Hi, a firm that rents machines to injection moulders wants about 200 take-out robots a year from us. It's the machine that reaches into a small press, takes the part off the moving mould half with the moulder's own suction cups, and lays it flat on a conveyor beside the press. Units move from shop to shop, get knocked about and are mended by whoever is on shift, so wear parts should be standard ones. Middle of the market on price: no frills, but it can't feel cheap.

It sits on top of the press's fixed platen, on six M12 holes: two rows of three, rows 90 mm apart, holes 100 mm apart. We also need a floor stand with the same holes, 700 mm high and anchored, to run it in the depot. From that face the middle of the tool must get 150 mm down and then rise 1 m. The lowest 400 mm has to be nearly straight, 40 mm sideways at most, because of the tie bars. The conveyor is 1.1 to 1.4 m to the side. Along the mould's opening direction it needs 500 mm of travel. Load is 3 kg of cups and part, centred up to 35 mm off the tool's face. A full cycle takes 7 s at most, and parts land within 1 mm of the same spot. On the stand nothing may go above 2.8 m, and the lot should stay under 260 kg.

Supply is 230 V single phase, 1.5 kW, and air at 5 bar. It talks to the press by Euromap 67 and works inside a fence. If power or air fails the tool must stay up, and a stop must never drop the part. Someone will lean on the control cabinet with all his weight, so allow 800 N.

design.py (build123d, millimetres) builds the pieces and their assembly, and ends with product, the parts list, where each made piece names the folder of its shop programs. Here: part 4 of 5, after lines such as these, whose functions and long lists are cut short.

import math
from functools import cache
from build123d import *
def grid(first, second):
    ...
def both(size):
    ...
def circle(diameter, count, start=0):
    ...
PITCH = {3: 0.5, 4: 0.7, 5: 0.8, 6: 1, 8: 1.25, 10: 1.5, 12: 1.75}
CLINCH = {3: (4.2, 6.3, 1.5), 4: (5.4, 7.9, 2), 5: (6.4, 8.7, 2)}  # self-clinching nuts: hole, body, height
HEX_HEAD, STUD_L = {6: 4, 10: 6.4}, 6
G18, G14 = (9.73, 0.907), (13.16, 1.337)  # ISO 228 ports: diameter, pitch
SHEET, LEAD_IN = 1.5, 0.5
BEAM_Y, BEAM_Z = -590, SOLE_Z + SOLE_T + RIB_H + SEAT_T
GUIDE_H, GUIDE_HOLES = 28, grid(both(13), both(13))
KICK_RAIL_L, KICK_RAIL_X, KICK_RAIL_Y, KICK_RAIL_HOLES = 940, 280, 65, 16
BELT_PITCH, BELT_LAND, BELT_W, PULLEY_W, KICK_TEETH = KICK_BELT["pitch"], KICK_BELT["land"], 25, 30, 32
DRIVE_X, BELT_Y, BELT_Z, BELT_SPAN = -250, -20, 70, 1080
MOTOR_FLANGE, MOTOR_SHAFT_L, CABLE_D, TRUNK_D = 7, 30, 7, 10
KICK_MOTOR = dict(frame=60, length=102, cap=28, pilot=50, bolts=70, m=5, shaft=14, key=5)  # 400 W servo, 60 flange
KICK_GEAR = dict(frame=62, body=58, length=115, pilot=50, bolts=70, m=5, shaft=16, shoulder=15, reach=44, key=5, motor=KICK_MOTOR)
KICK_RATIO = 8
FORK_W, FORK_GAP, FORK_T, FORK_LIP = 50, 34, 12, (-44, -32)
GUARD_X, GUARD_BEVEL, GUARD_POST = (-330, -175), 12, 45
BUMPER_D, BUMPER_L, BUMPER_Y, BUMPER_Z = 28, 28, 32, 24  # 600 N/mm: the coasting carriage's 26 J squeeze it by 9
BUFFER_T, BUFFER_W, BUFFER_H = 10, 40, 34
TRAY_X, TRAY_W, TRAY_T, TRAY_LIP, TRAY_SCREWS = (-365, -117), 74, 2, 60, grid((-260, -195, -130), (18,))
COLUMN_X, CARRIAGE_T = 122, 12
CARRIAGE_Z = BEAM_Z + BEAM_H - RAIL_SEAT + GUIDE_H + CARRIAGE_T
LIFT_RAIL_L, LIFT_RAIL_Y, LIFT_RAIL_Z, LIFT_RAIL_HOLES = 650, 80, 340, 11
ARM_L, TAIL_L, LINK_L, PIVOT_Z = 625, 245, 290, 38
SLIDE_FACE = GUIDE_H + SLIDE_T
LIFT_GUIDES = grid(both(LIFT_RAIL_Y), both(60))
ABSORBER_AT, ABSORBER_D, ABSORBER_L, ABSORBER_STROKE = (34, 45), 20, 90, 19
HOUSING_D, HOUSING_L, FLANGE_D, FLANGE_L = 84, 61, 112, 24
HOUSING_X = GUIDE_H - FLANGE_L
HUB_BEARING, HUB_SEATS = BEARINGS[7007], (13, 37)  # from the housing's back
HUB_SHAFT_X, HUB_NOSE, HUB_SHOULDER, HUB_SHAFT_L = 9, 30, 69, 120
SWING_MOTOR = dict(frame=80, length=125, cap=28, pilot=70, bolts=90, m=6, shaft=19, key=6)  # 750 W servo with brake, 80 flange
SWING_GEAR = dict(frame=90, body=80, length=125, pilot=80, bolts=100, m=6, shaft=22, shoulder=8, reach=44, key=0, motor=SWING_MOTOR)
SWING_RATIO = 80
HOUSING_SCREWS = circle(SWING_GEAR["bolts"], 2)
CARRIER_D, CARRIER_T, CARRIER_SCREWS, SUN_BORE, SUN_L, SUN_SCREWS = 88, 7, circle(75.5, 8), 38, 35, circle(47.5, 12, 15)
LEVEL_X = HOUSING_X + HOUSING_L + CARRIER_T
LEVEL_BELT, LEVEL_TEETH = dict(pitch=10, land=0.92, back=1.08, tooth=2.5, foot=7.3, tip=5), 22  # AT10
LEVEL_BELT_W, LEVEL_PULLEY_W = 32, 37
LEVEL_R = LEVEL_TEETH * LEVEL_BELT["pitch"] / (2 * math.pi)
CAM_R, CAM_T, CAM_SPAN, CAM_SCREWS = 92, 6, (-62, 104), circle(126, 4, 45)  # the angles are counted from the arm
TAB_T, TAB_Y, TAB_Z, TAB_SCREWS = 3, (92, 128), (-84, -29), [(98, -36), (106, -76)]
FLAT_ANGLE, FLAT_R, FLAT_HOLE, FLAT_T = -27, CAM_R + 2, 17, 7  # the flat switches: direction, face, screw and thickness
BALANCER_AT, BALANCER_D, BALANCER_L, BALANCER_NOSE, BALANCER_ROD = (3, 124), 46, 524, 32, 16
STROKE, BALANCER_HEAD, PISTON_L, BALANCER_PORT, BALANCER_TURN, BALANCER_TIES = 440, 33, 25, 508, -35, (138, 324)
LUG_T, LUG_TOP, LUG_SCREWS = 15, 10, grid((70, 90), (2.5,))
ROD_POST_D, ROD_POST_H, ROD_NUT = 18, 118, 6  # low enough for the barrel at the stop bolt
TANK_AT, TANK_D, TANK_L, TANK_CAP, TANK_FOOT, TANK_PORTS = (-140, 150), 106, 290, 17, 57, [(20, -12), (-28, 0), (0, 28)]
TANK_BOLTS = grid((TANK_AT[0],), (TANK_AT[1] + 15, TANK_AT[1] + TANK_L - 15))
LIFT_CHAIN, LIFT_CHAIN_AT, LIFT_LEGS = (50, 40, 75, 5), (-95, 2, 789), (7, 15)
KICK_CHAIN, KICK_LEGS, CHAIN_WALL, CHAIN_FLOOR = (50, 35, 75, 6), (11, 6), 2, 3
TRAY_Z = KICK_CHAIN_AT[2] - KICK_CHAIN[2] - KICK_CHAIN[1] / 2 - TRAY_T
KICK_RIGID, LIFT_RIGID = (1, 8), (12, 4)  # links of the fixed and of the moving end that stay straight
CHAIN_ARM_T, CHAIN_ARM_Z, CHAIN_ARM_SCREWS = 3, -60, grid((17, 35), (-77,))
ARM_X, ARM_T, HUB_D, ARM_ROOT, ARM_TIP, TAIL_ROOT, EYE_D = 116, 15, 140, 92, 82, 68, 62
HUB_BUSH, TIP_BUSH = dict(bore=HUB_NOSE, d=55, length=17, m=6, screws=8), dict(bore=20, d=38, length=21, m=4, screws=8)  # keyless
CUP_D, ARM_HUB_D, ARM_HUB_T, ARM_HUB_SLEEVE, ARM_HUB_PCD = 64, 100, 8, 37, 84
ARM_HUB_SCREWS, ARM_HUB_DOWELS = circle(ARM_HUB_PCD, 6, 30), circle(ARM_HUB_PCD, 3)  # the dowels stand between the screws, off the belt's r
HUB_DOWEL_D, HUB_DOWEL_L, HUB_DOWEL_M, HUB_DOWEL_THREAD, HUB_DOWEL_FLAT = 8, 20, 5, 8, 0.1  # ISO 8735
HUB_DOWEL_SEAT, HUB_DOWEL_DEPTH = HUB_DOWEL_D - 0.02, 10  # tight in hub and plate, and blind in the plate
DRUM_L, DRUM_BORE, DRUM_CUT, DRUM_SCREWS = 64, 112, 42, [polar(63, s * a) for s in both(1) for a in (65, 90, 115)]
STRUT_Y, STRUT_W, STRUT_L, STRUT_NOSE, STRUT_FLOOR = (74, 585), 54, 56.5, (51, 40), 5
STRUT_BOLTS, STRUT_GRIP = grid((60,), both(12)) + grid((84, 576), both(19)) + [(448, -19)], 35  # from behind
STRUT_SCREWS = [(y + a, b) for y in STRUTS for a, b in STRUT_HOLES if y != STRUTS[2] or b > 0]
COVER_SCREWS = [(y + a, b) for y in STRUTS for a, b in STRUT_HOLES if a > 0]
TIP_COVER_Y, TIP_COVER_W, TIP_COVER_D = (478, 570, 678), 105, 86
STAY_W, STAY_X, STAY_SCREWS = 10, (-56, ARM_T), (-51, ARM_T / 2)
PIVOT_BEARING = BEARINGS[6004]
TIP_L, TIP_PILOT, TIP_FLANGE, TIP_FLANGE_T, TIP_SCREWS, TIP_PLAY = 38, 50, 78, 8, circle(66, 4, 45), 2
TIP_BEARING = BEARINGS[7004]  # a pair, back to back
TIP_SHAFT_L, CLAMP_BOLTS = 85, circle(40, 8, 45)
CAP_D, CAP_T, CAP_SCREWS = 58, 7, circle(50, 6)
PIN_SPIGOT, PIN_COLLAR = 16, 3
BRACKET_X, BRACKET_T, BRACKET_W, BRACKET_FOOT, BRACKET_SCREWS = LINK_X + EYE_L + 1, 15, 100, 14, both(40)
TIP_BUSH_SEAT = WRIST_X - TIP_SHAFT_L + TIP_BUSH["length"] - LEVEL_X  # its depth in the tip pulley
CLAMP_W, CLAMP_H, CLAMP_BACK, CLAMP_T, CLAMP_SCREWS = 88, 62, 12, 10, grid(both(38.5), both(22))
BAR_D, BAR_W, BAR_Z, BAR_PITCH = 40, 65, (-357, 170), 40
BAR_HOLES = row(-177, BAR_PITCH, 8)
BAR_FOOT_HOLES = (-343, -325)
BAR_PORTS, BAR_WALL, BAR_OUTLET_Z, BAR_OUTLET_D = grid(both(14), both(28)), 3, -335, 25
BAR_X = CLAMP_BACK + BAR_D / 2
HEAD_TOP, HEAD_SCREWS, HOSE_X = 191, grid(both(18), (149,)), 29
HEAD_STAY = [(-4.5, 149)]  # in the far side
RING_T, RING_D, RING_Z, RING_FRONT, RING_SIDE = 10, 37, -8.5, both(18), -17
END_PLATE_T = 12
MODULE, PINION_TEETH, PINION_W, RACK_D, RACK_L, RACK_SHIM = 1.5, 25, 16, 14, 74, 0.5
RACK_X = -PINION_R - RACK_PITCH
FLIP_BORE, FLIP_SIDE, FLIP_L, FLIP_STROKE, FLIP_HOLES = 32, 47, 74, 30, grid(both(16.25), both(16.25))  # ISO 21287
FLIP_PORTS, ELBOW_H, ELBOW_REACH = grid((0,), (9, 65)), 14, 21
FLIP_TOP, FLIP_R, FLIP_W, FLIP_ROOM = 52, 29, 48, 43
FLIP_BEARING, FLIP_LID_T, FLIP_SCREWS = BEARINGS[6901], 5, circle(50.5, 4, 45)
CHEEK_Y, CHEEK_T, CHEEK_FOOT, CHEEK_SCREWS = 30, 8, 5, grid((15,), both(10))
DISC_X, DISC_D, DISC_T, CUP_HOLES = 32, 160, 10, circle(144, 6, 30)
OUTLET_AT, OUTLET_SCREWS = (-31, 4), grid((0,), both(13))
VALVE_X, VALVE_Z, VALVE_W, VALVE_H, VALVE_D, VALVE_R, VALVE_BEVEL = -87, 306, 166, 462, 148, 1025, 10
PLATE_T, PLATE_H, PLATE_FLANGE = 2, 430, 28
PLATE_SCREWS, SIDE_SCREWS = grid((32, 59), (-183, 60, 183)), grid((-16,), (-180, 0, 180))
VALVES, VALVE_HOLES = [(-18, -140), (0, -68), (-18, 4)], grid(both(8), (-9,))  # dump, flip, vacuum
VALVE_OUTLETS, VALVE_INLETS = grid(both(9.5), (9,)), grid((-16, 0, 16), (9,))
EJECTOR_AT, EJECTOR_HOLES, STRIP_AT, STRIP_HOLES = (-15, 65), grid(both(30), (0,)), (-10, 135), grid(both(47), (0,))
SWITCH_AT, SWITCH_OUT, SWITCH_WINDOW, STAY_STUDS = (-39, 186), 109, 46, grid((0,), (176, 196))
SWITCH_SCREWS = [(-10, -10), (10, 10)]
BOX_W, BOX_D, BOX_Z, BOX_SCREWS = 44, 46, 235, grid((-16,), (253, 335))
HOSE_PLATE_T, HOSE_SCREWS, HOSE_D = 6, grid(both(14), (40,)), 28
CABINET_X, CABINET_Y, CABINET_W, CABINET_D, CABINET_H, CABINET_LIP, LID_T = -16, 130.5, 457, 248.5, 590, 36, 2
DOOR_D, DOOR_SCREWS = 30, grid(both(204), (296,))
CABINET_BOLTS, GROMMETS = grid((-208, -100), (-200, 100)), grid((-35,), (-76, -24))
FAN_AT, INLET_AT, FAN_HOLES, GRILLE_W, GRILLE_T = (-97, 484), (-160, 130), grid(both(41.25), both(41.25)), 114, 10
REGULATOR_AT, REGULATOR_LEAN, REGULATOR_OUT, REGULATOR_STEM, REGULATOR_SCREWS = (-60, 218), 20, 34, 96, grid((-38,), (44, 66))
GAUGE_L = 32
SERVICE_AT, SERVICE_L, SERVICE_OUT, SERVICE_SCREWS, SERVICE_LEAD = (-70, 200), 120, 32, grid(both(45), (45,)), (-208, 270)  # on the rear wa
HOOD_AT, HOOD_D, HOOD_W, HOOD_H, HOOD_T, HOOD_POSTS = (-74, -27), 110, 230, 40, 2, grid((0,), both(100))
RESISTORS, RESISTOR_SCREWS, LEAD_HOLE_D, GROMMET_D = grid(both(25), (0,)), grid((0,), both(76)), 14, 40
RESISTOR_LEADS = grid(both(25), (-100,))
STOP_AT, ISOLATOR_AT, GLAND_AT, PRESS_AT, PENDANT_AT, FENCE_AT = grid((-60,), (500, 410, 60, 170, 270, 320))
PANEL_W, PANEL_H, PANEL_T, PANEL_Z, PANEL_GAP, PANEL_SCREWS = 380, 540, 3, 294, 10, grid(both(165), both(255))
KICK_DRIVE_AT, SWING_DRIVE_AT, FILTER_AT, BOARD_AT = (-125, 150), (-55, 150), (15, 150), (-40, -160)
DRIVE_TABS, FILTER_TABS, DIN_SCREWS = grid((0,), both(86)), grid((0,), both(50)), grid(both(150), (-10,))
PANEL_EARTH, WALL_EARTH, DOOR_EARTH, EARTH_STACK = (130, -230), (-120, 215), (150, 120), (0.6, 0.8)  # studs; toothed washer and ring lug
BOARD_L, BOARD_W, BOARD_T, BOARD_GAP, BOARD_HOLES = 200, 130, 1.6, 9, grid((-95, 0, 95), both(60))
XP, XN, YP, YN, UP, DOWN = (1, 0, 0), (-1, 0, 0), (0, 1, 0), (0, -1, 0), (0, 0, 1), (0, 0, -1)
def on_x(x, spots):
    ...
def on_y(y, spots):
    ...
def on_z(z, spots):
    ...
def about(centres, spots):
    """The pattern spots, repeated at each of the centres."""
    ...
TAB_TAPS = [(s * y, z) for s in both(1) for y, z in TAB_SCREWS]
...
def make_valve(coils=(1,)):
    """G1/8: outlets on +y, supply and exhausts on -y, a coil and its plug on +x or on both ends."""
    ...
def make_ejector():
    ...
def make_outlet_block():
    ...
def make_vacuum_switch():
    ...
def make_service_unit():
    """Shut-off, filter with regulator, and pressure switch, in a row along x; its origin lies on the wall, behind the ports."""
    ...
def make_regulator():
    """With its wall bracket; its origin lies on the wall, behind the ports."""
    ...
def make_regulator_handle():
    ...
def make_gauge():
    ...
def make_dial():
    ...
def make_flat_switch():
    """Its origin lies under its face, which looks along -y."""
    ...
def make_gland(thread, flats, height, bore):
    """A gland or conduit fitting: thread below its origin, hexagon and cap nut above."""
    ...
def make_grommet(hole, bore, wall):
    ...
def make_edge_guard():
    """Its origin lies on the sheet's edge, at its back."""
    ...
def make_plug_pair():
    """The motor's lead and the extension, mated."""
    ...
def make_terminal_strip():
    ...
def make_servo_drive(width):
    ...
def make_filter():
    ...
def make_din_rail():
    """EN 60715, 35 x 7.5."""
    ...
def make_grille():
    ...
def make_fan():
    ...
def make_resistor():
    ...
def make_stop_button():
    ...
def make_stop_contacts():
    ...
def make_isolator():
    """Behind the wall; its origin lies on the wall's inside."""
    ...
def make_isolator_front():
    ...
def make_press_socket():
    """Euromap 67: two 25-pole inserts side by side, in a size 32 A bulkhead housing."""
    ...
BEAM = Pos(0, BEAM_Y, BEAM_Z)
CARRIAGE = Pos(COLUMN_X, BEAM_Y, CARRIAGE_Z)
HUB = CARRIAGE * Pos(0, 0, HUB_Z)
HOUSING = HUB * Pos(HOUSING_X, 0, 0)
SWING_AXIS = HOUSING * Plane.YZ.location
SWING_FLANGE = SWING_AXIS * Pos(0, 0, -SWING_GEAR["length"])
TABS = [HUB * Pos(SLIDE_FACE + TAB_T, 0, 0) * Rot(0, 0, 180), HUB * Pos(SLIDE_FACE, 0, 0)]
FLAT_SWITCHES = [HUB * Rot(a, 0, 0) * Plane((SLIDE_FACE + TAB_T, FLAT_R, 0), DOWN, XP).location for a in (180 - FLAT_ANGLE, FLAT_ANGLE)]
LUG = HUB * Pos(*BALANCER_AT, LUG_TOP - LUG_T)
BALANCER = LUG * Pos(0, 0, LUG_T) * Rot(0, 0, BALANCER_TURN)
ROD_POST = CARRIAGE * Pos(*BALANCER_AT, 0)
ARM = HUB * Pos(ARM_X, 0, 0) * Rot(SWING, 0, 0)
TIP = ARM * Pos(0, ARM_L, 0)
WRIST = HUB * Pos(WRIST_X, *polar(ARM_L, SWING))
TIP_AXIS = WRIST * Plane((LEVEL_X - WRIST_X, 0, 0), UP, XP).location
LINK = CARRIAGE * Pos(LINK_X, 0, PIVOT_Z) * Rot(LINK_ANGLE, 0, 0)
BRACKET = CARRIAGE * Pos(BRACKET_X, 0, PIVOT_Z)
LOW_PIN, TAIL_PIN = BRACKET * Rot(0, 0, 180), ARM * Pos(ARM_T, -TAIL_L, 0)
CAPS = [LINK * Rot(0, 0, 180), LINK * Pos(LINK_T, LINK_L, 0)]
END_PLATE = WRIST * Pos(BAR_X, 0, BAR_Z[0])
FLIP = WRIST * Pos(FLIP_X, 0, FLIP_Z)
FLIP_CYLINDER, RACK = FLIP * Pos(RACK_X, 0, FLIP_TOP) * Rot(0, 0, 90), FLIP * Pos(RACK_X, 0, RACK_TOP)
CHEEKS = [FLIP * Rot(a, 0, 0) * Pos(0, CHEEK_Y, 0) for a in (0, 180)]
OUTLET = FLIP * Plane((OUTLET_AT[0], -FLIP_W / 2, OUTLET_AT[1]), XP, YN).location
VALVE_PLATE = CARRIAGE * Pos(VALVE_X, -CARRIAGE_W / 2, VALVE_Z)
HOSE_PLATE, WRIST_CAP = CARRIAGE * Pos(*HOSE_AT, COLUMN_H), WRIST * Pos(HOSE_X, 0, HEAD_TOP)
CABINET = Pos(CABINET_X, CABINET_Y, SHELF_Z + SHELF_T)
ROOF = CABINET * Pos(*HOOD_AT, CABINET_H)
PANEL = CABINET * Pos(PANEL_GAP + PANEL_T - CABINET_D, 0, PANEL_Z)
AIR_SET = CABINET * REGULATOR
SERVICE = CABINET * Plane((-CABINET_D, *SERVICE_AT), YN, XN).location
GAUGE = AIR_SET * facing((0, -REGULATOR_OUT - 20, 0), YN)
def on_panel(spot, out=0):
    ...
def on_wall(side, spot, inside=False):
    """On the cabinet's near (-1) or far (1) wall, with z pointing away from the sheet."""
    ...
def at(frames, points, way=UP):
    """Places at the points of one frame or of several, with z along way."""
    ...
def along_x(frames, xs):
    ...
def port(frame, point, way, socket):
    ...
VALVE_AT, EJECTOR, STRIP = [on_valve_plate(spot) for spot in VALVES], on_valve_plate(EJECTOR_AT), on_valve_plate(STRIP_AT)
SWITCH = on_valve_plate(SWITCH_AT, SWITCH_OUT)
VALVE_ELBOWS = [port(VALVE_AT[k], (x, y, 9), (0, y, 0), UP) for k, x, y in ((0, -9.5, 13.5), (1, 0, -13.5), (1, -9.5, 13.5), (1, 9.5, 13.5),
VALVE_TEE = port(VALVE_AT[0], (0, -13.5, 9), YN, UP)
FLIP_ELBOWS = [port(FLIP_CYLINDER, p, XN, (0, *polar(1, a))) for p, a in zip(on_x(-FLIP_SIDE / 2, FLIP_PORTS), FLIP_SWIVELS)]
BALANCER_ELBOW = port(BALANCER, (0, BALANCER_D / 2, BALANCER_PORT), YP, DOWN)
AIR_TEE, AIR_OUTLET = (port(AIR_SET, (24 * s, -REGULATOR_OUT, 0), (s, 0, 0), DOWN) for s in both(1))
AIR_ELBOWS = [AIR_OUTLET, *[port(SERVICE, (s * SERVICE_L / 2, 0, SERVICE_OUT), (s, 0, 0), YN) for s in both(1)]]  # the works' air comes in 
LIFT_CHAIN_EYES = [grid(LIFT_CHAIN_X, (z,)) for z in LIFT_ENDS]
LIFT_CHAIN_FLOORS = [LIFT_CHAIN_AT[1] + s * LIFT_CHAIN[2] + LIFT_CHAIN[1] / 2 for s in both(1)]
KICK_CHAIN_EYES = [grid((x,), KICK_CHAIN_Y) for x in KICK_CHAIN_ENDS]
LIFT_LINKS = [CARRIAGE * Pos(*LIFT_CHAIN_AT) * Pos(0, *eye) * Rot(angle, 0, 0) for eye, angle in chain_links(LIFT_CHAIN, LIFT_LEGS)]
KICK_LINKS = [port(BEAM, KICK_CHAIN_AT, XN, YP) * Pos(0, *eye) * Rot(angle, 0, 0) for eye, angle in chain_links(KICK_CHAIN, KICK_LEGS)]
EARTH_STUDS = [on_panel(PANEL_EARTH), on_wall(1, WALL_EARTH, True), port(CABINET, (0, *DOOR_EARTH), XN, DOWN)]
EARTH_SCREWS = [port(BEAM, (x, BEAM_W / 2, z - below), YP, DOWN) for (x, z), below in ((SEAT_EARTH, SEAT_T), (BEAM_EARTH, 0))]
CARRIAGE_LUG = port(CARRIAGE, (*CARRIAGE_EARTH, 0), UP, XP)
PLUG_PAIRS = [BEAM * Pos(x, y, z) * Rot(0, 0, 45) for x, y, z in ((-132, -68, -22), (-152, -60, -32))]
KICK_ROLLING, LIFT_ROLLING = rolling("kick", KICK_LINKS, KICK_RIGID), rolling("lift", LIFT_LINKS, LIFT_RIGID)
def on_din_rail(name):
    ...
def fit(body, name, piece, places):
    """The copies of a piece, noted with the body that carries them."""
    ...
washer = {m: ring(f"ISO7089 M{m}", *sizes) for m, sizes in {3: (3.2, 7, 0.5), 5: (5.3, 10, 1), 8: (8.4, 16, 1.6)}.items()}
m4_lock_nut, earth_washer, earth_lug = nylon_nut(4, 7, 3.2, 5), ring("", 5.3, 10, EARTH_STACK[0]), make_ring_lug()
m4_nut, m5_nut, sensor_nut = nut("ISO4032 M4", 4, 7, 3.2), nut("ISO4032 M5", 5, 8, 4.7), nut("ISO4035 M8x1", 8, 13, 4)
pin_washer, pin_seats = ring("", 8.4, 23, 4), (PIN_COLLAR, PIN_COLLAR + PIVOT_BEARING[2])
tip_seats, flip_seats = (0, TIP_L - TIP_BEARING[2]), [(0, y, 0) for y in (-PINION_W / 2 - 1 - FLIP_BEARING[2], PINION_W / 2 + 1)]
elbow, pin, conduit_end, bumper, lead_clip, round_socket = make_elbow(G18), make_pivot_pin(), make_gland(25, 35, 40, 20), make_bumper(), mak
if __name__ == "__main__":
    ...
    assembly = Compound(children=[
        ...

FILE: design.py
        *fit("carriage", "Rod nut", nut("ISO4035 M12x1.25", 12, 18, ROD_NUT), ROD_POST * Pos(0, 0, ROD_POST_H)),  # Rod nut

        *fit("slide", "Slide plate", make_slide_plate(), HUB * Pos(GUIDE_H, 0, 0)),  # Slide plate
        *fit("slide", "Lift guide screw", cap_screw(4, 12), at(HUB, on_x(SLIDE_FACE - 7.5, about(LIFT_GUIDES, GUIDE_HOLES)), XP)),  # Lift guide screw
        *fit("slide", "Hub housing", make_hub_housing(), HOUSING),  # Hub housing
        *fit("slide", "Housing screw", cap_screw(6, 20), at(HUB, on_x(SLIDE_FACE - 7, HOUSING_SCREWS), XP)),  # Housing screw
        *fit("slide", "Hub outer ring", outer_ring(7007), along_x(HOUSING, HUB_SEATS)),  # Hub outer ring
        *fit("arm", "Hub inner ring", inner_ring(7007), along_x(HOUSING, HUB_SEATS)),  # Hub inner ring
        *fit("arm", "Hub shaft", make_hub_shaft(), HOUSING * Pos(HUB_SHAFT_X, 0, 0)),  # Hub shaft
        *fit("arm", "Hub nut", make_shaft_nut(), along_x(HOUSING, [HUB_SEATS[1] + HUB_BEARING[2]])),  # Hub nut
        *fit("slide", "Swing gearhead", make_gearhead(SWING_GEAR), SWING_AXIS),  # Swing gearhead
        *fit("swing rotor", "Swing sun", make_sun(SWING_GEAR), SWING_AXIS),  # Swing sun
        *fit("arm", "Swing output", make_gear_output(SWING_GEAR), SWING_AXIS),  # Swing output
        *fit("slide", "Swing gearhead screw", cap_screw(6, 45), at(HUB, on_x(SLIDE_FACE - 7, circle(SWING_GEAR["bolts"], 4, 45)), XP)),  # Swing gearhead screw
        *fit("slide", "Swing motor", make_motor(SWING_MOTOR), SWING_FLANGE),  # Swing motor
        *fit("swing rotor", "Swing rotor", make_rotor(SWING_MOTOR), SWING_FLANGE),  # Swing rotor
        *fit("slide", "Swing encoder", make_encoder(SWING_MOTOR), SWING_FLANGE * Pos(0, 0, -SWING_MOTOR["length"])),  # Swing encoder
        *fit("slide", "Swing motor screw", cap_screw(6, 16), at(SWING_FLANGE, on_z(-MOTOR_FLANGE, circle(SWING_MOTOR["bolts"], 4, 45)), DOWN)),  # Swing motor screw
        *fit("slide", "Pulley carrier", make_pulley_carrier(), HOUSING * Pos(HOUSING_L, 0, 0)),  # Pulley carrier
        *fit("slide", "Carrier screw", cap_screw(4, 12), at(HUB, on_x(LEVEL_X - 4.2, CARRIER_SCREWS), XP)),  # Carrier screw
        *fit("slide", "Fixed pulley", make_fixed_pulley(), SWING_AXIS * Pos(0, 0, LEVEL_X - HOUSING_X)),  # Fixed pulley
        *fit("slide", "Fixed pulley screw", cap_screw(4, 12), at(HUB, on_x(LEVEL_X - CARRIER_T + 4.2, SUN_SCREWS), XN)),  # Fixed pulley screw
        *fit("slide", "Switch tab", make_switch_tab(), TABS),  # Switch tab
        *fit("slide", "Tab screw", button_screw(4, 10), at(HUB, on_x(SLIDE_FACE + TAB_T, TAB_TAPS), XP)),  # Tab screw
        *fit("slide", "Flat switch", make_flat_switch(), FLAT_SWITCHES),  # Flat switch
        *fit("slide", "Flat switch washer", washer[3], at(FLAT_SWITCHES, [(0, FLAT_HOLE, FLAT_T)])),  # Flat switch washer
        *fit("slide", "Flat switch screw", button_screw(3, 10), at(FLAT_SWITCHES, [(0, FLAT_HOLE, FLAT_T + 0.5)])),  # Flat switch screw
        *fit("slide", "Chain arm", make_chain_arm(), HUB * Pos(GUIDE_H, 0, 0)),  # Chain arm
        *fit("slide", "Chain arm screw", cap_screw(5, 20), at(HUB, on_x(SLIDE_FACE - 6, CHAIN_ARM_SCREWS), XP)),  # Chain arm screw
        *fit("slide", "Chain arm nut", m5_nut, at(HUB, on_x(GUIDE_H - CHAIN_ARM_T, CHAIN_ARM_SCREWS), XN)),  # Chain arm nut
        *fit("slide", "Balancer lug", make_balancer_lug(), LUG),  # Balancer lug
        *fit("slide", "Lug screw", cap_screw(6, 20), at(HUB, on_x(SLIDE_FACE - 6.5, LUG_SCREWS), XP)),  # Lug screw
        *fit("slide", "Balancer", make_balancer(), BALANCER),  # Balancer
        *fit("slide", "Balancer nut", nut("", BALANCER_NOSE, 41, 8), LUG * Pos(0, 0, -8)),  # Balancer nut
        *fit("slide", "Balancer elbow", make_elbow(G14, tube=10), BALANCER_ELBOW),  # Balancer elbow
        *fit("slide", "Tube tie", ring("", BALANCER_D - 2, BALANCER_D + 0.4, 5), [BALANCER * Pos(0, 0, z) for z in BALANCER_TIES]),  # Tube tie
        *fit("carriage", "Lift chain start", make_chain_leg(LIFT_CHAIN, LIFT_RIGID[0], -1), LIFT_LINKS[0]),  # Lift chain start
        *[fit(body, "Lift chain link", make_chain_link(LIFT_CHAIN), place)[0] for body, place in LIFT_ROLLING],  # Lift chain link
        *fit("slide", "Lift chain end", make_chain_leg(LIFT_CHAIN, LIFT_RIGID[1], 1), LIFT_LINKS[-LIFT_RIGID[1]]),  # Lift chain end
        *fit("slide", "Chain screw", button_screw(5, 12), at(CARRIAGE, on_y(LIFT_CHAIN_FLOORS[0] + CHAIN_ARM_T, LIFT_CHAIN_EYES[0]), YP)),  # Chain screw
        *fit("carriage", "Chain screw", button_screw(5, 12), at(CARRIAGE, on_y(LIFT_CHAIN_FLOORS[1] + CHAIN_ARM_T, LIFT_CHAIN_EYES[1]), YP)),  # Chain screw
        *fit("frame", "Chain screw", button_screw(5, 12), at(BEAM, on_z(TRAY_Z, KICK_CHAIN_EYES[1]), DOWN)),  # Chain screw
        *fit("slide", "Chain nut", m5_nut, at(CARRIAGE, on_y(LIFT_CHAIN_FLOORS[0] - CHAIN_FLOOR, LIFT_CHAIN_EYES[0]), YN)),  # Chain nut
        *fit("carriage", "Chain nut", m5_nut, at(CARRIAGE, on_y(LIFT_CHAIN_FLOORS[1] - CHAIN_FLOOR, LIFT_CHAIN_EYES[1]), YN)),  # Chain nut
        *fit("frame", "Chain nut", m5_nut, at(BEAM, on_z(TRAY_Z + TRAY_T + CHAIN_FLOOR, KICK_CHAIN_EYES[1]))),  # Chain nut
        *fit("carriage", "Chain nut", m5_nut, at(BEAM, on_z(CARRIAGE_Z - BEAM_Z - CARRIAGE_T, KICK_CHAIN_EYES[0]), DOWN)),  # Chain nut
        *fit("frame", "Kick chain start", make_chain_leg(KICK_CHAIN, KICK_RIGID[0], -1), KICK_LINKS[0]),  # Kick chain start
        *[fit(body, "Kick chain link", make_chain_link(KICK_CHAIN), place)[0] for body, place in KICK_ROLLING],  # Kick chain link
        *fit("carriage", "Kick chain end", make_chain_leg(KICK_CHAIN, KICK_RIGID[1], 1), KICK_LINKS[-KICK_RIGID[1]]),  # Kick chain end
        *fit("carriage", "Ear screw", button_screw(5, 20), at(BEAM, on_z(CARRIAGE_Z - BEAM_Z + CHAIN_FLOOR, KICK_CHAIN_EYES[0]))),  # Ear screw

        *fit("arm", "Arm plate", make_arm_plate(), ARM),  # Arm plate
        *fit("arm", "Arm hub", make_arm_hub(), ARM),  # Arm hub
        *fit("arm", "Arm hub screw", cap_screw(6, 16), at(ARM, on_x(-ARM_HUB_T, ARM_HUB_SCREWS), XN)),  # Arm hub screw
        *fit("arm", "Arm hub dowel", make_arm_hub_dowel(), [port(ARM, (HUB_DOWEL_DEPTH, y, z), XN, (0, y, z)) for y, z in ARM_HUB_DOWELS]),  # Arm hub dowel
        *fit("arm", "Keyless bush", make_keyless_bush(HUB_BUSH), along_x(ARM, [ARM_T - HUB_BUSH["length"]])),  # Keyless bush
        *fit("arm", "Drum", make_drum(), ARM),  # Drum
        *fit("arm", "Drum screw", cap_screw(6, 20), at(ARM, on_x(ARM_T - 6.5, DRUM_SCREWS), XP)),  # Drum screw
        *fit("arm", "Swing cam", make_swing_cam(), ARM * Pos(-DRUM_L - CAM_T, 0, 0)),  # Swing cam
        *fit("arm", "Cam screw", button_screw(3, 12), at(ARM, on_x(-DRUM_L - CAM_T, CAM_SCREWS), XN)),  # Cam screw
        *fit("arm", "Arm strut", make_arm_strut(), ARM),  # Arm strut
        *fit("arm", "Strut bolt", cap_screw(5, 45), at(ARM, on_x(-STRUT_GRIP, STRUT_BOLTS), XN)),  # Strut bolt
        *fit("arm", "Strut screw", cap_screw(5, 20), at(ARM, on_x(ARM_T - 5.5, STRUT_SCREWS), XP)),  # Strut screw
        *fit("arm", "Level belt", make_belt(LEVEL_BELT, LEVEL_BELT_W, LEVEL_R, ARM_L, 17.5), port(ARM, (LEVEL_X + LEVEL_PULLEY_W / 2 - ARM_X, 0, 0), XP, YP)),  # Level belt
        *fit("arm", "Arm cover", make_arm_cover(), ARM),  # Arm cover
        *fit("arm", "Tip cover", make_tip_cover(), TIP * Pos(-STRUT_L - 2 * SHEET, 0, 0)),  # Tip cover
        *fit("arm", "Cover stay", make_cover_stay(), TIP * Pos(0, 0, ARM_TIP / 2)),  # Cover stay
        *fit("arm", "Stay screw", button_screw(4, 8), TIP * Pos(STAY_SCREWS[0], 0, TIP_COVER_W / 2)),  # Stay screw
        *fit("arm", "Stay bolt", button_screw(4, 20), TIP * Pos(STAY_SCREWS[1], 0, TIP_COVER_W / 2)),  # Stay bolt
        *fit("arm", "Arm cover screw", button_screw(5, 10), at(ARM, on_x(-STRUT_L - SHEET, COVER_SCREWS[:-2]) + on_x(-STRUT_L - 2 * SHEET, COVER_SCREWS[-2:]), XN)),  # Arm cover screw
        *fit("arm", "Tip housing", make_tip_housing(), TIP),  # Tip housing
        *fit("arm", "Tip washer", washer[5], at(TIP, on_x(ARM_T + TIP_FLANGE_T, TIP_SCREWS), XP)),  # Tip washer
        *fit("arm", "Tip screw", cap_screw(5, 20), at(TIP, on_x(ARM_T + TIP_FLANGE_T + 1, TIP_SCREWS), XP)),  # Tip screw
        *fit("arm", "Tip jack bolt", hex_bolt(6, 40), at(TIP, [(ARM_T / 2, -TIP_PILOT / 2 - 40, 0)], YN)),  # Tip jack bolt
        *fit("arm", "Tip outer ring", outer_ring(7004), along_x(TIP, tip_seats)),  # Tip outer ring
        *fit("wrist", "Tip inner ring", inner_ring(7004), along_x(TIP, tip_seats)),  # Tip inner ring
        *fit("wrist", "Tip sleeve", make_tip_sleeve(), along_x(TIP, [TIP_BEARING[2]])),  # Tip sleeve
        *fit("wrist", "Tip shaft", make_tip_shaft(), WRIST),  # Tip shaft
        *fit("wrist", "Tip pulley", make_tip_pulley(), TIP_AXIS),  # Tip pulley
        *fit("wrist", "Tip bush", make_keyless_bush(TIP_BUSH), at(TIP_AXIS, [(0, 0, TIP_BUSH_SEAT)], DOWN)),  # Tip bush

        *fit("link", "Link", make_link(), LINK),  # Link
        *fit("link", "Link outer ring", outer_ring(6004), along_x([LOW_PIN, TAIL_PIN], pin_seats)),  # Link outer ring
        *fit("carriage", "Link inner ring", inner_ring(6004), along_x(LOW_PIN, pin_seats)),  # Link inner ring
        *fit("arm", "Link inner ring", inner_ring(6004), along_x(TAIL_PIN, pin_seats)),  # Link inner ring
        *fit("carriage", "Pivot pin", pin, LOW_PIN),  # Pivot pin
        *fit("arm", "Pivot pin", pin, TAIL_PIN),  # Pivot pin
        *fit("carriage", "Circlip", make_circlip(), along_x(LOW_PIN, [PIN_COLLAR + 2 * PIVOT_BEARING[2]])),  # Circlip
        *fit("arm", "Circlip", make_circlip(), along_x(TAIL_PIN, [PIN_COLLAR + 2 * PIVOT_BEARING[2]])),  # Circlip
        *fit("carriage", "Pin washer", pin_washer, at(LOW_PIN, [(-BRACKET_T, 0, 0)], XN)),  # Pin washer
        *fit("arm", "Pin washer", pin_washer, at(TAIL_PIN, [(-ARM_T, 0, 0)], XN)),  # Pin washer
        *fit("carriage", "Pin screw", button_screw(8, 16), at(LOW_PIN, [(-BRACKET_T - 4, 0, 0)], XN)),  # Pin screw
        *fit("arm", "Pin screw", button_screw(8, 16), at(TAIL_PIN, [(-ARM_T - 4, 0, 0)], XN)),  # Pin screw
        *fit("link", "Link cap", make_link_cap(), CAPS),  # Link cap
        *fit("link", "Cap screw", cap_screw(3, 10), at(CAPS, on_x(CAP_T - 3.2, CAP_SCREWS), XP)),  # Cap screw
        *fit("carriage", "Pivot bracket", make_pivot_bracket(), BRACKET),  # Pivot bracket
        *fit("carriage", "Bracket bolt", cap_screw(8, 25), at(BRACKET, on_z(BRACKET_FOOT - PIVOT_Z, grid((BRACKET_T / 2,), BRACKET_SCREWS)))),  # Bracket bolt

        *fit("wrist", "Wrist clamp", make_wrist_clamp(), WRIST),  # Wrist clamp
        *fit("wrist", "Wrist clamp bolt", cap_screw(6, 12), at(WRIST, on_x(CLAMP_BACK - 6.5, CLAMP_BOLTS), XP)),  # Wrist clamp bolt
        *fit("wrist", "Wrist bar", make_wrist_bar(), WRIST * Pos(BAR_X, 0, 0)),  # Wrist bar
        *fit("wrist", "Clamp plate", make_clamp_plate(), WRIST * Pos(CLAMP_BACK + BAR_D, 0, 0)),  # Clamp plate

        *fit("wrist", "Clamp screw", cap_screw(5, 20), at(WRIST, on_x(CLAMP_BACK + BAR_D + CLAMP_T, CLAMP_SCREWS), XP)),  # Clamp screw
        *fit("wrist", "Bar screw", cap_screw(6, 10), at(WRIST, on_x(CLAMP_BACK + BAR_D + CLAMP_T - 6.5, grid((0,), BAR_HOLES[2:6])), XP)),  # Bar screw
        *fit("wrist", "Wrist cap", make_wrist_cap(), WRIST_CAP),  # Wrist cap
        *fit("wrist", "Wrist cap screw", button_screw(4, 8), at(WRIST, on_x(CLAMP_BACK + BAR_D + SHEET, HEAD_SCREWS), XP)),  # Wrist cap screw
        *fit("wrist", "Wrist cap stay", button_screw(3, 6), at(WRIST, on_y(BAR_W / 2 + 0.3 + SHEET, about([(BAR_X, 0)], HEAD_STAY)), YP)),  # Wrist cap stay
        *fit("wrist", "Cap ring", make_cap_ring(), WRIST_CAP * Pos(0, 0, RING_Z)),  # Cap ring
        *fit("wrist", "Ring screw", button_screw(3, 6), at(WRIST_CAP, on_x(CLAMP_BACK + BAR_D + SHEET - HOSE_X, grid(RING_FRONT, (RING_Z,))), XP) + [p for s in both(1) for p in at(WRIST_CAP, [(RING_SIDE, s * (BAR_W / 2 + 0.3 + SHEET), RING_Z)], (0, s, 0))]),  # Ring screw
        *fit("wrist", "Bar foot screw", button_screw(3, 4), at(WRIST, on_y(-BAR_W / 2, grid((BAR_X + HEAD_STAY[0][0],), BAR_FOOT_HOLES)), YN)),  # Bar foot screw
        *fit("wrist", "Bar grommet", make_grommet(BAR_OUTLET_D, 19, BAR_WALL), at(WRIST, [(CLAMP_BACK + BAR_WALL, 0, BAR_OUTLET_Z)], XN)),  # Bar grommet
        *fit("carriage", "Conduit fitting", conduit_end, HOSE_PLATE * Pos(0, 0, HOSE_PLATE_T)),  # Conduit fitting
        *fit("wrist", "Conduit fitting", conduit_end, WRIST_CAP),  # Conduit fitting
        *fit("carriage", "Conduit nut", nut("", 25, 30, 6), at(HOSE_PLATE, [(0, 0, 0)], DOWN)),  # Conduit nut
        *fit("wrist", "Conduit nut", nut("", 25, 30, 6), at(WRIST_CAP, [(0, 0, -SHEET)], DOWN)),  # Conduit nut
        *fit("wrist", "End plate", make_end_plate(), END_PLATE),  # End plate
        *fit("wrist", "End plate screw", cap_screw(4, 25), at(END_PLATE, on_z(-END_PLATE_T, BAR_PORTS), DOWN)),  # End plate screw
        *fit("wrist", "Flip cylinder", make_flip_cylinder(), FLIP_CYLINDER),  # Flip cylinder
        *fit("rack", "Flip piston", make_flip_piston(), RACK * Pos(0, 0, RACK_SHIM)),  # Flip piston
        *fit("wrist", "Flip cylinder screw", cap_screw(5, 90), at(FLIP_CYLINDER, on_z(FLIP_L + END_PLATE_T - 7, FLIP_HOLES))),  # Flip cylinder screw
        *fit("wrist", "Flip elbow", elbow, FLIP_ELBOWS),  # Flip elbow
        *fit("wrist", "Flip housing", make_flip_housing(), FLIP),  # Flip housing
        *fit("wrist", "Rack liner", make_rack_liner(), FLIP * Pos(RACK_X, 0, 0)),  # Rack liner
        *fit("rack", "Rack", make_rack(), RACK),  # Rack
        *fit("rack", "Rack shim", ring("", 8.1, 12, RACK_SHIM), RACK),  # Rack shim
        *fit("wrist", "Flip outer ring", outer_ring(6901), at(FLIP, flip_seats, YP)),  # Flip outer ring
        *fit("tool", "Flip inner ring", inner_ring(6901), at(FLIP, flip_seats, YP)),  # Flip inner ring
        *fit("tool", "Pinion", make_pinion(), FLIP),  # Pinion
        *fit("wrist", "Flip lid", make_flip_lid(), FLIP * Pos(0, FLIP_W / 2, 0)),  # Flip lid
        *fit("wrist", "Flip lid screw", cap_screw(3, 8), at(FLIP, on_y(FLIP_W / 2 + FLIP_LID_T - 3.2, FLIP_SCREWS), YP)),  # Flip lid screw
        *fit("wrist", "Vacuum outlet", make_outlet_block(), OUTLET),  # Vacuum outlet
        *fit("wrist", "Outlet screw", cap_screw(3, 16), at(OUTLET, on_z(10, OUTLET_SCREWS))),  # Outlet screw
        *fit("tool", "Cheek", make_cheek(), CHEEKS),  # Cheek
        *fit("tool", "Cheek pin", ring("", 2.4, 4, 24), at(CHEEKS, [(0, CHEEK_T / 2, -12)])),  # Cheek pin
        *fit("tool", "Tool plate", make_tool_plate(), FLIP * Pos(DISC_X, 0, 0)),  # Tool plate
        *fit("tool", "Tool plate screw", cap_screw(4, 10), at(FLIP, on_x(DISC_X - CHEEK_FOOT, DISC_SCREWS), XN)),  # Tool plate screw

        *fit("carriage", "Valve plate", make_valve_plate(), VALVE_PLATE),  # Valve plate
        *fit("carriage", "Valve plate screw", cap_screw(5, 10), at(VALVE_PLATE, on_y(-PLATE_T, PLATE_SCREWS), YN)),  # Valve plate screw
        *fit("carriage", "Valve stud", clinch_stud(3, 25), at(VALVE_PLATE, on_y(0, VALVE_STUDS), YN)),  # Valve stud
        *fit("carriage", "Fixing stud", clinch_stud(4, 15), at(VALVE_PLATE, on_y(0, FIXING_STUDS), YN)),  # Fixing stud
        *fit("carriage", "Stay stud", clinch_stud(4, 10), at(VALVE_PLATE, on_y(0, STAY_STUDS), YN)),  # Stay stud
        *fit("carriage", "Flange nut", clinch_nut(4), at(VALVE_PLATE, on_x(VALVE_W / 2 - SHEET - PLATE_T, SIDE_SCREWS + BOX_SCREWS), XN) + at(VALVE_PLATE, on_x(SHEET + PLATE_T - VALVE_W / 2, SIDE_SCREWS), XP)),  # Flange nut
        *fit("carriage", "Edge guard", make_edge_guard(), VALVE_PLATE * Pos(0, 0, -PLATE_H / 2)),  # Edge guard
        *fit("carriage", "Dump valve", make_valve(), VALVE_AT[0]),  # Dump valve
        *fit("carriage", "Flip valve", make_valve(both(1)), VALVE_AT[1]),  # Flip valve
        *fit("carriage", "Vacuum valve", make_valve(), VALVE_AT[2]),  # Vacuum valve
        *fit("carriage", "Valve nut", nylon_nut(3, 5.5, 2.4, 4), at(VALVE_AT, on_z(18, VALVE_HOLES))),  # Valve nut
        *fit("carriage", "Valve elbow", elbow, VALVE_ELBOWS),  # Valve elbow
        *fit("carriage", "Valve tee", make_elbow(G18, (XP, UP)), VALVE_TEE),  # Valve tee
        *fit("carriage", "Silencer", make_port_plug(16), at(VALVE_AT, on_y(-13.5, VALVE_INLETS[::2]), YN)),  # Silencer
        *fit("carriage", "Port plug", make_port_plug(3), at(VALVE_AT[0], on_y(13.5, VALVE_OUTLETS[1:]), YP) + at(VALVE_AT[2], on_y(13.5, VALVE_OUTLETS[:1]), YP)),  # Port plug
        *fit("carriage", "Ejector", make_ejector(), EJECTOR),  # Ejector
        *fit("carriage", "Terminal strip", make_terminal_strip(), STRIP),  # Terminal strip
        *fit("carriage", "Fixing nut", m4_lock_nut, at(EJECTOR, on_z(6, EJECTOR_HOLES)) + at(STRIP, on_z(6, STRIP_HOLES))),  # Fixing nut
        *fit("carriage", "Switch stay", make_switch_stay(), VALVE_PLATE * Pos(SWITCH_AT[0], -PLATE_T, SWITCH_AT[1])),  # Switch stay
        *fit("carriage", "Stay nut", m4_lock_nut, at(VALVE_PLATE, on_y(-2 * PLATE_T, STAY_STUDS), YN)),  # Stay nut
        *fit("carriage", "Vacuum switch", make_vacuum_switch(), SWITCH),  # Vacuum switch
        *fit("carriage", "Vacuum switch screw", cap_screw(3, 6), at(SWITCH, on_z(-PLATE_T, SWITCH_SCREWS), DOWN)),  # Vacuum switch screw
        *fit("carriage", "Hose plate", make_hose_plate(), HOSE_PLATE),  # Hose plate
        *fit("carriage", "Hose plate screw", button_screw(5, 16), at(HOSE_PLATE, on_z(HOSE_PLATE_T, HOSE_SCREWS))),  # Hose plate screw
        *fit("carriage", "Hose box", make_hose_box(), CARRIAGE * Pos(*HOSE_AT, VALVE_Z + BOX_Z)),  # Hose box
        *fit("carriage", "Valve cover", make_valve_cover(), VALVE_PLATE),  # Valve cover
        *fit("carriage", "Valve cover side", make_valve_side(), [VALVE_PLATE * Rot(0, a, 0) * Pos(VALVE_W / 2, 0, 0) for a in (0, 180)]),  # Valve cover side
        *fit("carriage", "Valve cover screw", button_screw(4, 6), at(VALVE_PLATE, on_x(VALVE_W / 2, SIDE_SCREWS + BOX_SCREWS), XP) + at(VALVE_PLATE, on_x(-VALVE_W / 2, SIDE_SCREWS), XN)),  # Valve cover screw

        *fit("frame", "Cabinet", make_cabinet(), CABINET),  # Cabinet
        *fit("frame", "Cabinet floor", make_cabinet_floor(), CABINET),  # Cabinet floor
        *fit("frame", "Cabinet roof", make_cabinet_roof(), CABINET * Pos(0, 0, CABINET_H - LID_T)),  # Cabinet roof
        *fit("frame", "Clinch nut", clinch_nut(5), at(CABINET, on_x(-SHEET, DOOR_SCREWS), XN) + at(AIR_SET, on_y(SHEET, REGULATOR_SCREWS), YP) + at(SERVICE, on_z(-SHEET, SERVICE_SCREWS), DOWN)),  # Clinch nut
        *fit("frame", "Roof nut", clinch_nut(4), at(ROOF, on_z(-LID_T, HOOD_POSTS + about(RESISTORS, RESISTOR_SCREWS)), DOWN)),  # Roof nut
        *fit("frame", "Panel standoff", ring("STANDOFF M5x10", 5, 7.1, PANEL_GAP), at(PANEL, on_x(-PANEL_GAP - PANEL_T, PANEL_SCREWS), XP)),  # Panel standoff
        *fit("frame", "Cabinet bolt", button_screw(6, 8), at(CABINET, on_z(LID_T, CABINET_BOLTS))),  # Cabinet bolt
        *fit("frame", "Grommet", make_grommet(GROMMET_D, 32, LID_T), at(CABINET, on_z(0, GROMMETS))),  # Grommet
        *fit("frame", "Roof grommet", make_grommet(LEAD_HOLE_D, 6, LID_T), at(ROOF, on_z(-LID_T, RESISTOR_LEADS))),  # Roof grommet
        *fit("frame", "Wall grommet", make_grommet(LEAD_HOLE_D, 6, SHEET), at(CABINET, on_x(SHEET - CABINET_D, [SERVICE_LEAD]), XN)),  # Wall grommet
        *fit("frame", "Grille", make_grille(), [on_wall(-1, FAN_AT), on_wall(1, INLET_AT)]),  # Grille
        *fit("frame", "Fan", make_fan(), on_wall(-1, FAN_AT, True)),  # Fan
        *fit("frame", "Fan screw", cap_screw(4, 35), at(on_wall(-1, FAN_AT, True), on_z(25, FAN_HOLES))),  # Fan screw
        *fit("frame", "Grille screw", cap_screw(4, 10), at(on_wall(1, INLET_AT, True), on_z(0, FAN_HOLES))),  # Grille screw
        *fit("frame", "Stop button", make_stop_button(), on_wall(1, STOP_AT)),  # Stop button
        *fit("frame", "Stop contacts", make_stop_contacts(), on_wall(1, STOP_AT, True)),  # Stop contacts
        *fit("frame", "Isolator", make_isolator(), on_wall(1, ISOLATOR_AT, True)),  # Isolator
        *fit("frame", "Isolator front", make_isolator_front(), on_wall(1, ISOLATOR_AT)),  # Isolator front
        *fit("frame", "Press socket", make_press_socket(), on_wall(1, PRESS_AT)),  # Press socket
        *fit("frame", "Wall screw", cap_screw(4, 12), at(on_wall(1, ISOLATOR_AT), on_z(4, ISOLATOR_HOLES)) + at(on_wall(1, PRESS_AT), on_z(4, PRESS_HOLES))),  # Wall screw
        *fit("frame", "Socket nut", m4_nut, at(on_wall(1, PRESS_AT, True), on_z(0, PRESS_HOLES))),  # Socket nut
        *fit("frame", "Mains gland", make_gland(20, 24, 27, 10), on_wall(1, GLAND_AT)),  # Mains gland
        *fit("frame", "Gland nut", nut("", 20, 26, 6), on_wall(1, GLAND_AT, True)),  # Gland nut
        *fit("frame", "Pendant socket", round_socket, on_wall(1, PENDANT_AT)),  # Pendant socket
        *fit("frame", "Fence socket", round_socket, on_wall(1, FENCE_AT)),  # Fence socket
        *fit("frame", "Pendant nut", nut("", 16, 19, 4), [on_wall(1, spot, True) for spot in (PENDANT_AT, FENCE_AT)]),  # Pendant nut
        *fit("frame", "Mounting panel", make_mounting_panel(), PANEL),  # Mounting panel
        *fit("frame", "Panel screw", cap_screw(5, 10), at(PANEL, on_x(0, PANEL_SCREWS), XP)),  # Panel screw
        *fit("frame", "Panel nut", clinch_nut(4), at(PANEL, on_x(-PANEL_T, PANEL_NUTS), XN)),  # Panel nut
        *fit("frame", "Earth stud", clinch_stud(5, 12), [seat * Pos(0, 0, -t) for seat, t in zip(EARTH_STUDS, (PANEL_T, SHEET, SHEET))]),  # Earth stud
        *fit("frame", "Earth lock washer", earth_washer, EARTH_STUDS + EARTH_SCREWS),  # Earth lock washer
        *fit("carriage", "Earth lock washer", earth_washer, CARRIAGE_LUG),  # Earth lock washer
        *fit("frame", "Earth lug", earth_lug, [seat * Pos(0, 0, EARTH_STACK[0]) for seat in EARTH_STUDS + EARTH_SCREWS]),  # Earth lug
        *fit("carriage", "Earth lug", earth_lug, CARRIAGE_LUG * Pos(0, 0, EARTH_STACK[0])),  # Earth lug
        *fit("frame", "Earth nut", m5_nut, [seat * Pos(0, 0, sum(EARTH_STACK)) for seat in EARTH_STUDS]),  # Earth nut
        *fit("frame", "Earth screw", cap_screw(5, 10), [seat * Pos(0, 0, sum(EARTH_STACK)) for seat in EARTH_SCREWS]),  # Earth screw
        *fit("carriage", "Earth screw", cap_screw(5, 10), CARRIAGE_LUG * Pos(0, 0, sum(EARTH_STACK))),  # Earth screw
        *fit("frame", "Kick drive", make_servo_drive(45), on_panel(KICK_DRIVE_AT)),  # Kick drive
        *fit("frame", "Swing drive", make_servo_drive(55), on_panel(SWING_DRIVE_AT)),  # Swing drive
        *fit("frame", "Mains filter", make_filter(), on_panel(FILTER_AT)),  # Mains filter
        *fit("frame", "DIN rail", make_din_rail(), on_panel((0, DIN_SCREWS[0][1]))),  # DIN rail
        *fit("frame", "Gear screw", cap_screw(4, 8), at(PANEL, on_x(3, PANEL_NUTS[:4]) + on_x(1, PANEL_NUTS[4:]), XP)),  # Gear screw
        *fit("frame", "Power supply", *on_din_rail("Power supply")),  # Power supply
        *fit("frame", "Breaker", *on_din_rail("Breaker")),  # Breaker
        *fit("frame", "Contactor", *on_din_rail("Contactor")),  # Contactor
        *fit("frame", "Safety relay", *on_din_rail("Safety relay")),  # Safety relay
        *fit("frame", "Brake relay", *on_din_rail("Brake relay")),  # Brake relay
        *fit("frame", "Mould relay", *on_din_rail("Mould relay")),  # Mould relay
        *fit("frame", "Terminal row", *on_din_rail("Terminal row")),  # Terminal row
        *fit("frame", "Board standoff", ring(f"STANDOFF M3x{PANEL_T + BOARD_GAP}", 3, CLINCH[3][0], PANEL_T + BOARD_GAP), at(on_panel(BOARD_AT), on_z(-PANEL_T, BOARD_HOLES))),  # Board standoff
        *fit("frame", "Control board", make_control_board(), on_panel(BOARD_AT, BOARD_GAP)),  # Control board
        *fit("frame", "Board screw", cap_screw(3, 6), at(on_panel(BOARD_AT, BOARD_GAP), on_z(BOARD_T, BOARD_HOLES))),  # Board screw
        *fit("frame", "Cabinet door", make_cabinet_door(), CABINET),  # Cabinet door
        *fit("frame", "Door screw", button_screw(5, 8), at(CABINET, on_x(SHEET, DOOR_SCREWS), XP) + at(AIR_SET, on_y(-2, REGULATOR_SCREWS), YN) + at(SERVICE, on_z(2, SERVICE_SCREWS))),  # Door screw
        *fit("frame", "Braking resistor", make_resistor(), at(ROOF, on_z(0, RESISTORS))),  # Braking resistor
        *fit("frame", "Hood post", standoff(4, HOOD_H), at(ROOF, on_z(0, HOOD_POSTS))),  # Hood post
        *fit("frame", "Resistor hood", make_resistor_hood(), ROOF * Pos(0, 0, HOOD_H)),  # Resistor hood
        *fit("frame", "Roof screw", button_screw(4, 6), at(ROOF, on_z(2, about(RESISTORS, RESISTOR_SCREWS)) + on_z(HOOD_H + HOOD_T, HOOD_POSTS))),  # Roof screw
        *fit("frame", "Regulator", make_regulator(), AIR_SET),  # Regulator
        *fit("frame", "Regulator handle", make_regulator_handle(), AIR_SET * Pos(0, -REGULATOR_OUT, REGULATOR_STEM)),  # Regulator handle
        *fit("frame", "Gauge", make_gauge(), GAUGE),  # Gauge
        *fit("frame", "Gauge dial", make_dial(), GAUGE * Pos(0, 0, GAUGE_L)),  # Gauge dial
        *fit("frame", "Service unit", make_service_unit(), SERVICE),  # Service unit
        *fit("frame", "Air tee", make_elbow(G14, (XP, UP)), AIR_TEE),  # Air tee
        *fit("frame", "Air elbow", make_elbow(G14), AIR_ELBOWS),  # Air elbow
        *fit("frame", "Motor plugs", make_plug_pair(), PLUG_PAIRS),  # Motor plugs
    ])

    WHITE, ORANGE, NICKEL, BRIGHT, BLACK = "#e4e6ee paint", "#e2761a paint", "nickel", "aluminium", "black plastic"
    S235, DC01, AL, AL_SHEET, CRMO = "mild steel S235", "steel DC01", "aluminium 6061-T6", "aluminium 5052-H32", "alloy steel 42CrMo4"
    made = {
        (S235, WHITE): ["Foot plate", "Post", "Web", "Top plate", "Sole", "Rib", "Seat", "Deck", "Belly plate", "Shelf", "Beam", "Motor plate"],
        (DC01, WHITE): ["Motor guard", "End cover", "End cap", "End floor", "Chain tray", "Skirt", "Wrist cap", "Valve plate", "Valve cover", "Valve cover side", "Hose box",
                        "Cabinet", "Cabinet floor", "Cabinet roof", "Cabinet door", "Resistor hood", "Switch tab"],
        (DC01, "zinc steel"): ["Sensor angle", "Chain anchor", "Chain arm", "Switch stay"],
        (S235, "zinc steel"): ["Dog", "Swing cam"],
        ("free-cutting steel 11SMnPb30", "zinc steel"): ["Rod post", "Idler sleeve", "Tip sleeve"],
        ("steel C45", NICKEL): ["Link", "Link cap", "Pivot bracket", "Tip housing"],
        (CRMO, "steel"): ["Hub shaft", "Arm hub", "Tip shaft", "Pivot pin", "Rack", "Pinion"],
        ("phosphor bronze", "bronze"): ["Rack liner"],
        (AL, WHITE): ["Column", "Hose plate"],
        (AL, BRIGHT): ["Idler fork", "Buffer block", "Carriage plate", "Striker", "Belt pad", "Belt clamp", "Slide plate", "Hub housing", "Pulley carrier", "Balancer lug",
                       "Arm plate", "Drum", "Arm strut", "Cover stay", "Wrist clamp", "Clamp plate", "Cap ring", "End plate"],
        ("aluminium 6063-T6", BRIGHT): ["Wrist bar"],
        (AL_SHEET, BRIGHT): ["Arm cover", "Tip cover", "Mounting panel"],
        (AL, ORANGE): ["Flip housing", "Flip lid", "Cheek", "Tool plate"],
        ("FR4", "green plastic"): ["Control board"],
    }

    def threads(male, size, points, way, depth):
        d, pitch = size if isinstance(size, tuple) else (size, PITCH[size])
        return [{"male": male, "d": d, "pitch": pitch, "from": p, "to": tuple(Vector(p) + Vector(way) * depth)} for p in points]

    def unit(name, material, finish, grams, *screwed, **more):
        return {"bought": name, "material": material, "finish": finish, "grams": grams, "threads": sum(screwed, []), **more}

    origin = [(0, 0, 0)]

    def servo(axis, name, size, grams):
        return {f"{axis} motor": unit(name, "aluminium", "#b4b6bc paint", grams[0]), f"{axis} rotor": unit(name, "steel", "steel", grams[1]),
                f"{axis} encoder": unit(name, "pa6", "#55585e plastic", grams[2])}

    def gearhead(axis, name, size, grams):
        flanges = (threads(False, size["m"], on_z(0, circle(size["bolts"], 4, 45)), DOWN, 15),
                   threads(False, size["m"], on_z(-size["length"], circle(size["motor"]["bolts"], 4, 45)), UP, 12))
        return {f"{axis} gearhead": unit(name, "aluminium", BRIGHT, grams[0], *flanges), f"{axis} sun": unit(name, "steel", "steel", grams[1]),
                f"{axis} output": unit(name, "steel", "steel", grams[2], threads(False, 5, [(0, 0, size["reach"])], DOWN, 14))}

    def rail(axis, length):
        name = f"profile rail 15, {length} long, with two standard carriages, 11.4 kN"
        return {f"{axis} rail": unit(name, "bearing steel", "ground steel", round(1.45 * length)),
                f"{axis} guide": unit(name, "bearing steel", "ground steel", 180, threads(False, 4, on_z(GUIDE_H, GUIDE_HOLES), DOWN, 5))}

    def spacer(m, length, grams):
        return unit(f"male-female hexagon standoff M{m} x {length} + {STUD_L}", "steel", "zinc steel", grams,
                    threads(True, m, origin, DOWN, STUD_L), threads(False, m, [(0, 0, length)], DOWN, STUD_L + 2))

    def fitting(name, size, grams, finish=BLACK):
        return unit(name, "brass", finish, grams, threads(True, size, origin, DOWN, 6))

    def lock_nut(d, pitch, height, material, finish, grams):
        return unit(f"lock nut M{d} x {pitch}", material, finish, grams, threads(False, (d, pitch), origin, UP, height))

    def buffer(finish):
        return unit(f"urethane bumper {BUMPER_D} x {BUMPER_L}, 80 Shore A, M6 stud", "TPU", finish, 24, threads(True, 6, origin, DOWN, BUFFER_T))

    def belt(profile, width, kind, length, grams):
        return unit(f"timing belt {profile}, {width} wide, polyurethane with steel cords, {kind}, {length} long", "TPU", "black rubber", grams, flexible=True)

    def valve(kind, grams):
        return unit(f"pneumatic solenoid valve {kind}, G1/8, 24 V DC 3 W", "aluminium", BRIGHT, grams,
                    threads(False, G18, on_y(13.5, VALVE_OUTLETS), YN, 8), threads(False, G18, on_y(-13.5, VALVE_INLETS), YP, 8))

    def grommet(hole, bore, wall, grams):
        return unit(f"rubber grommet for a {hole} mm hole, {hole} x {bore}, {wall} mm panel", "rubber", "black rubber", grams, flexible=True)

    HUB_BEARINGS, BALANCING = "angular contact ball bearing 7007, sealed, 35 x 62 x 14", f"round air cylinder 40 x {STROKE}, low friction, nose M32 x 2, with a lengthened rod"
    FLIPPING, REGULATING = f"compact air cylinder {FLIP_BORE} x {FLIP_STROKE}, inside thread M8, centring boss, two reed switches", "precision air regulator G1/4, 0.2 to 8 bar, with bracket"
    STOPPING, ISOLATING, GAUGING = "mushroom emergency stop, 22 mm, with a block of 2 NC contacts, 24 V 4 A", "lockable rotary cam switch 16 A, 0-1, 2-pole, plate 48 x 48", "pressure gauge 40, G1/8, 10 bar"
    TIP_BEARINGS = "angular contact ball bearing 7004 B, sealed, for pairing, 20 x 42 x 12"
    ABSORBING = f"hydraulic shock absorber M{ABSORBER_D} x 1.5, stroke {ABSORBER_STROKE}, 100 J, with cap"
    bought = {
        **rail("Kick", KICK_RAIL_L), **rail("Lift", LIFT_RAIL_L),
        **servo("Kick", "AC servo motor 230 V 400 W, 1.27 N m, 3000 rpm, 17-bit absolute encoder", KICK_MOTOR, (850, 300, 100)),
        **servo("Swing", "AC servo motor 230 V 750 W, 2.39 N m, 3000 rpm, 24 V brake of 3.8 N m, 17-bit absolute encoder", SWING_MOTOR, (2300, 700, 150)),
        **gearhead("Kick", f"planetary gearbox 62, {KICK_RATIO}:1, 40 N m", KICK_GEAR, (900, 120, 480)),
        **gearhead("Swing", f"planetary gearbox 90, two stages, {SWING_RATIO}:1, 180 N m, peak 400, backlash 3 arcmin, splined shaft DIN 5480 W22", SWING_GEAR, (2790, 160, 1250)),
        "Drive pulley": unit(f"timing pulley HTD 5M, {KICK_TEETH} teeth, 25 mm belt, bore 16, keyway", "aluminium", BRIGHT, 135),
        "Idler": unit(f"timing idler pulley HTD 5M, {KICK_TEETH} teeth, 25 mm belt, seats 28", "aluminium", BRIGHT, 105),
        "Fixed pulley": unit(f"timing pulley AT10, {LEVEL_TEETH} teeth, {LEVEL_BELT_W} mm belt, no flanges, bore 38, twelve M4", "steel", "steel", 590, threads(False, 4, on_z(0, SUN_SCREWS), UP, 12)),
        "Tip pulley": unit(f"timing pulley AT10, {LEVEL_TEETH} teeth, {LEVEL_BELT_W} mm belt, bores 38 and 20", "steel", "steel", 720),
        "Kick belt": belt("HTD 5M", BELT_W, "open, its ends butted in the clamp", 2 * BELT_SPAN + KICK_TEETH * BELT_PITCH, 232),
        "Level belt": belt("AT10", LEVEL_BELT_W, "high-power grade, endless", 2 * ARM_L + LEVEL_TEETH * LEVEL_BELT["pitch"], 340),
        "Hub inner ring": unit(HUB_BEARINGS, "bearing steel", "ground steel", 55), "Hub outer ring": unit(HUB_BEARINGS, "bearing steel", "ground steel", 105),
        "Tip inner ring": unit(TIP_BEARINGS, "bearing steel", "ground steel", 22), "Tip outer ring": unit(TIP_BEARINGS, "bearing steel", "ground steel", 43),
        "Hub nut": unit("bearing lock nut KM7, M35 x 1.5, self-locking", "steel", "blackened steel", 60, threads(False, (35, 1.5), origin, UP, 8)),
        "Arm hub dowel": unit(f"hardened dowel pin {HUB_DOWEL_D} m6 x {HUB_DOWEL_L}, steel, ISO 8735, with pulling thread and air flat", "hardened steel, 60 HRC", "ground steel", 6.5,
                              threads(False, HUB_DOWEL_M, [(0, 0, HUB_DOWEL_L)], DOWN, HUB_DOWEL_THREAD)),
        "Keyless bush": unit("keyless clamp bush 30 x 55, eight M6 screws, 580 N m", "steel", "#5c5850 paint", 240),
        "Tip bush": unit("keyless clamp bush 20 x 38, eight M4 screws, 180 N m", "steel", "steel", 130),
        "Drive pulley washer": unit("penny washer M5 x 25", "steel", "zinc steel", 5),
        "Pin washer": unit("heavy washer DIN 6340 8.4 x 23 x 4", "steel", "zinc steel", 11), "Idler shim": unit("shim ring DIN 988 12 x 18 x 2", "steel", "steel", 2),
        "Rack shim": unit(f"shim ring 8 x 12 x {RACK_SHIM}, picked from 0.1 to 1", "steel", "steel", 0.3),
        "Idler axle": unit("shoulder screw 12 x 50, M10, ISO 7379, 12.9", "steel", "blackened steel", 70, threads(True, 10, [(0, 0, -FORK_W)], DOWN, 16)),
        "Circlip": unit("external circlip DIN 471 20 x 1.2", "spring steel", "blackened steel", 1.3),
        "Cheek pin": unit("spring pin ISO 8752 4 x 24", "spring steel", "blackened steel", 1.5),
        "Guard post": spacer(5, GUARD_POST, 24), "Hood post": spacer(4, HOOD_H, 13),
        "Rear bumper": buffer("black rubber"), "Front bumper": buffer("white rubber"),
        "Shock absorber": unit(ABSORBING, "steel", "nickel", 150, threads(True, (ABSORBER_D, 1.5), [(0, 0, -7)], DOWN, ABSORBER_L - 7)), "Plunger": unit(ABSORBING, "steel", "chrome", 16),
        "Absorber nut": lock_nut(ABSORBER_D, 1.5, 6, "steel", "zinc steel", 15),
        "Lead clip": unit("nylon P-clip for a 4 mm cable", "pa6", "white plastic", 0.5), "Tube clip": unit("nylon P-clip for a 10 mm tube", "pa6", "white plastic", 0.8),
        **{f"{axis} chain {part}": unit(f"cable chain {size[0]} x {size[1]}, R{size[2]}, with end brackets and strain relief", "pa6", "#2c2e32 plastic", grams * count)
           for axis, size, grams, rigid in (("Kick", KICK_CHAIN, 15, KICK_RIGID), ("Lift", LIFT_CHAIN, 20, LIFT_RIGID)) for part, count in zip(("start", "end", "link"), (*rigid, 1))},
        "Balancer": unit(BALANCING, "aluminium", BRIGHT, 800, threads(True, (BALANCER_NOSE, 2), origin, DOWN, 22), threads(False, G14, [(0, BALANCER_D / 2, BALANCER_PORT)], YN, 9)),
        "Balancer rod": unit(BALANCING, "steel", "chrome", 900, threads(True, (12, 1.25), [(0, 0, ROD_NUT)], DOWN, 22)),

        "Balancer nut": lock_nut(BALANCER_NOSE, 2, 8, "steel", "zinc steel", 42), "Tube tie": unit("cable tie 4.8 x 200", "pa6", BLACK, 1.2),
        "Flip cylinder": unit(FLIPPING, "aluminium", BRIGHT, 310, threads(False, G18, on_x(-FLIP_SIDE / 2, FLIP_PORTS), XP, 7)),
        "Flip piston": unit(FLIPPING, "stainless steel", "stainless steel", 60, threads(False, 8, origin, UP, 14)),
        "Air reservoir": unit("air reservoir 100 x 240, 1.9 l, 10 bar, three ports G1/4", "aluminium", BRIGHT, 1750, threads(False, G14, on_z(0, TANK_PORTS), UP, 10),
                              threads(False, 8, on_y(-TANK_FOOT, [(0, z - TANK_AT[1]) for _, z in TANK_BOLTS]), YP, 14)),
        "Balancer elbow": fitting("push-in elbow G1/4, tube 10", G14, 30), "Reservoir outlet": fitting("push-in fitting G1/4, tube 10", G14, 26),
        "Check valve": fitting("push-in check valve G1/4, tube 6, with a bleed button", G14, 26), "Pressure switch": fitting("pressure switch G1/4, 1 to 10 bar, 24 V", G14, 60, "brass"),
        "Service unit": unit("air service unit G1/4: lockable shut-off, 5 micron filter, regulator, pressure switch 24 V, with bracket", "aluminium", "#b8b8b0 paint", 620,
                             *[threads(False, G14, [(s * SERVICE_L / 2, 0, SERVICE_OUT)], (-s, 0, 0), 10) for s in both(1)]),
        "Air elbow": fitting("push-in elbow G1/4, tube 6", G14, 22), "Air tee": fitting("push-in branch tee G1/4, tube 6", G14, 28),
        "Flip elbow": fitting("push-in elbow G1/8, tube 6, with flow control", G18, 18, "nickel"), "Valve elbow": fitting("push-in elbow G1/8, tube 6", G18, 13),
        "Valve tee": fitting("push-in branch tee G1/8, tube 6", G18, 17), "Silencer": fitting("sintered silencer G1/8", G18, 9, "brass"), "Port plug": fitting("screw plug G1/8", G18, 6, "nickel"),
        "Dump valve": valve("5/2", 121), "Flip valve": valve("5/3, closed centre, two coils", 190), "Vacuum valve": valve("5/2", 121),
        "Ejector": unit("vacuum ejector, nozzle 1.3, with filter, silencer and push-in ports 6", "pa6", "grey plastic", 45),
        "Vacuum outlet": unit("push-in vacuum manifold, one 6 in, four 4 out", "aluminium", "#9aa0a4 paint", 28),
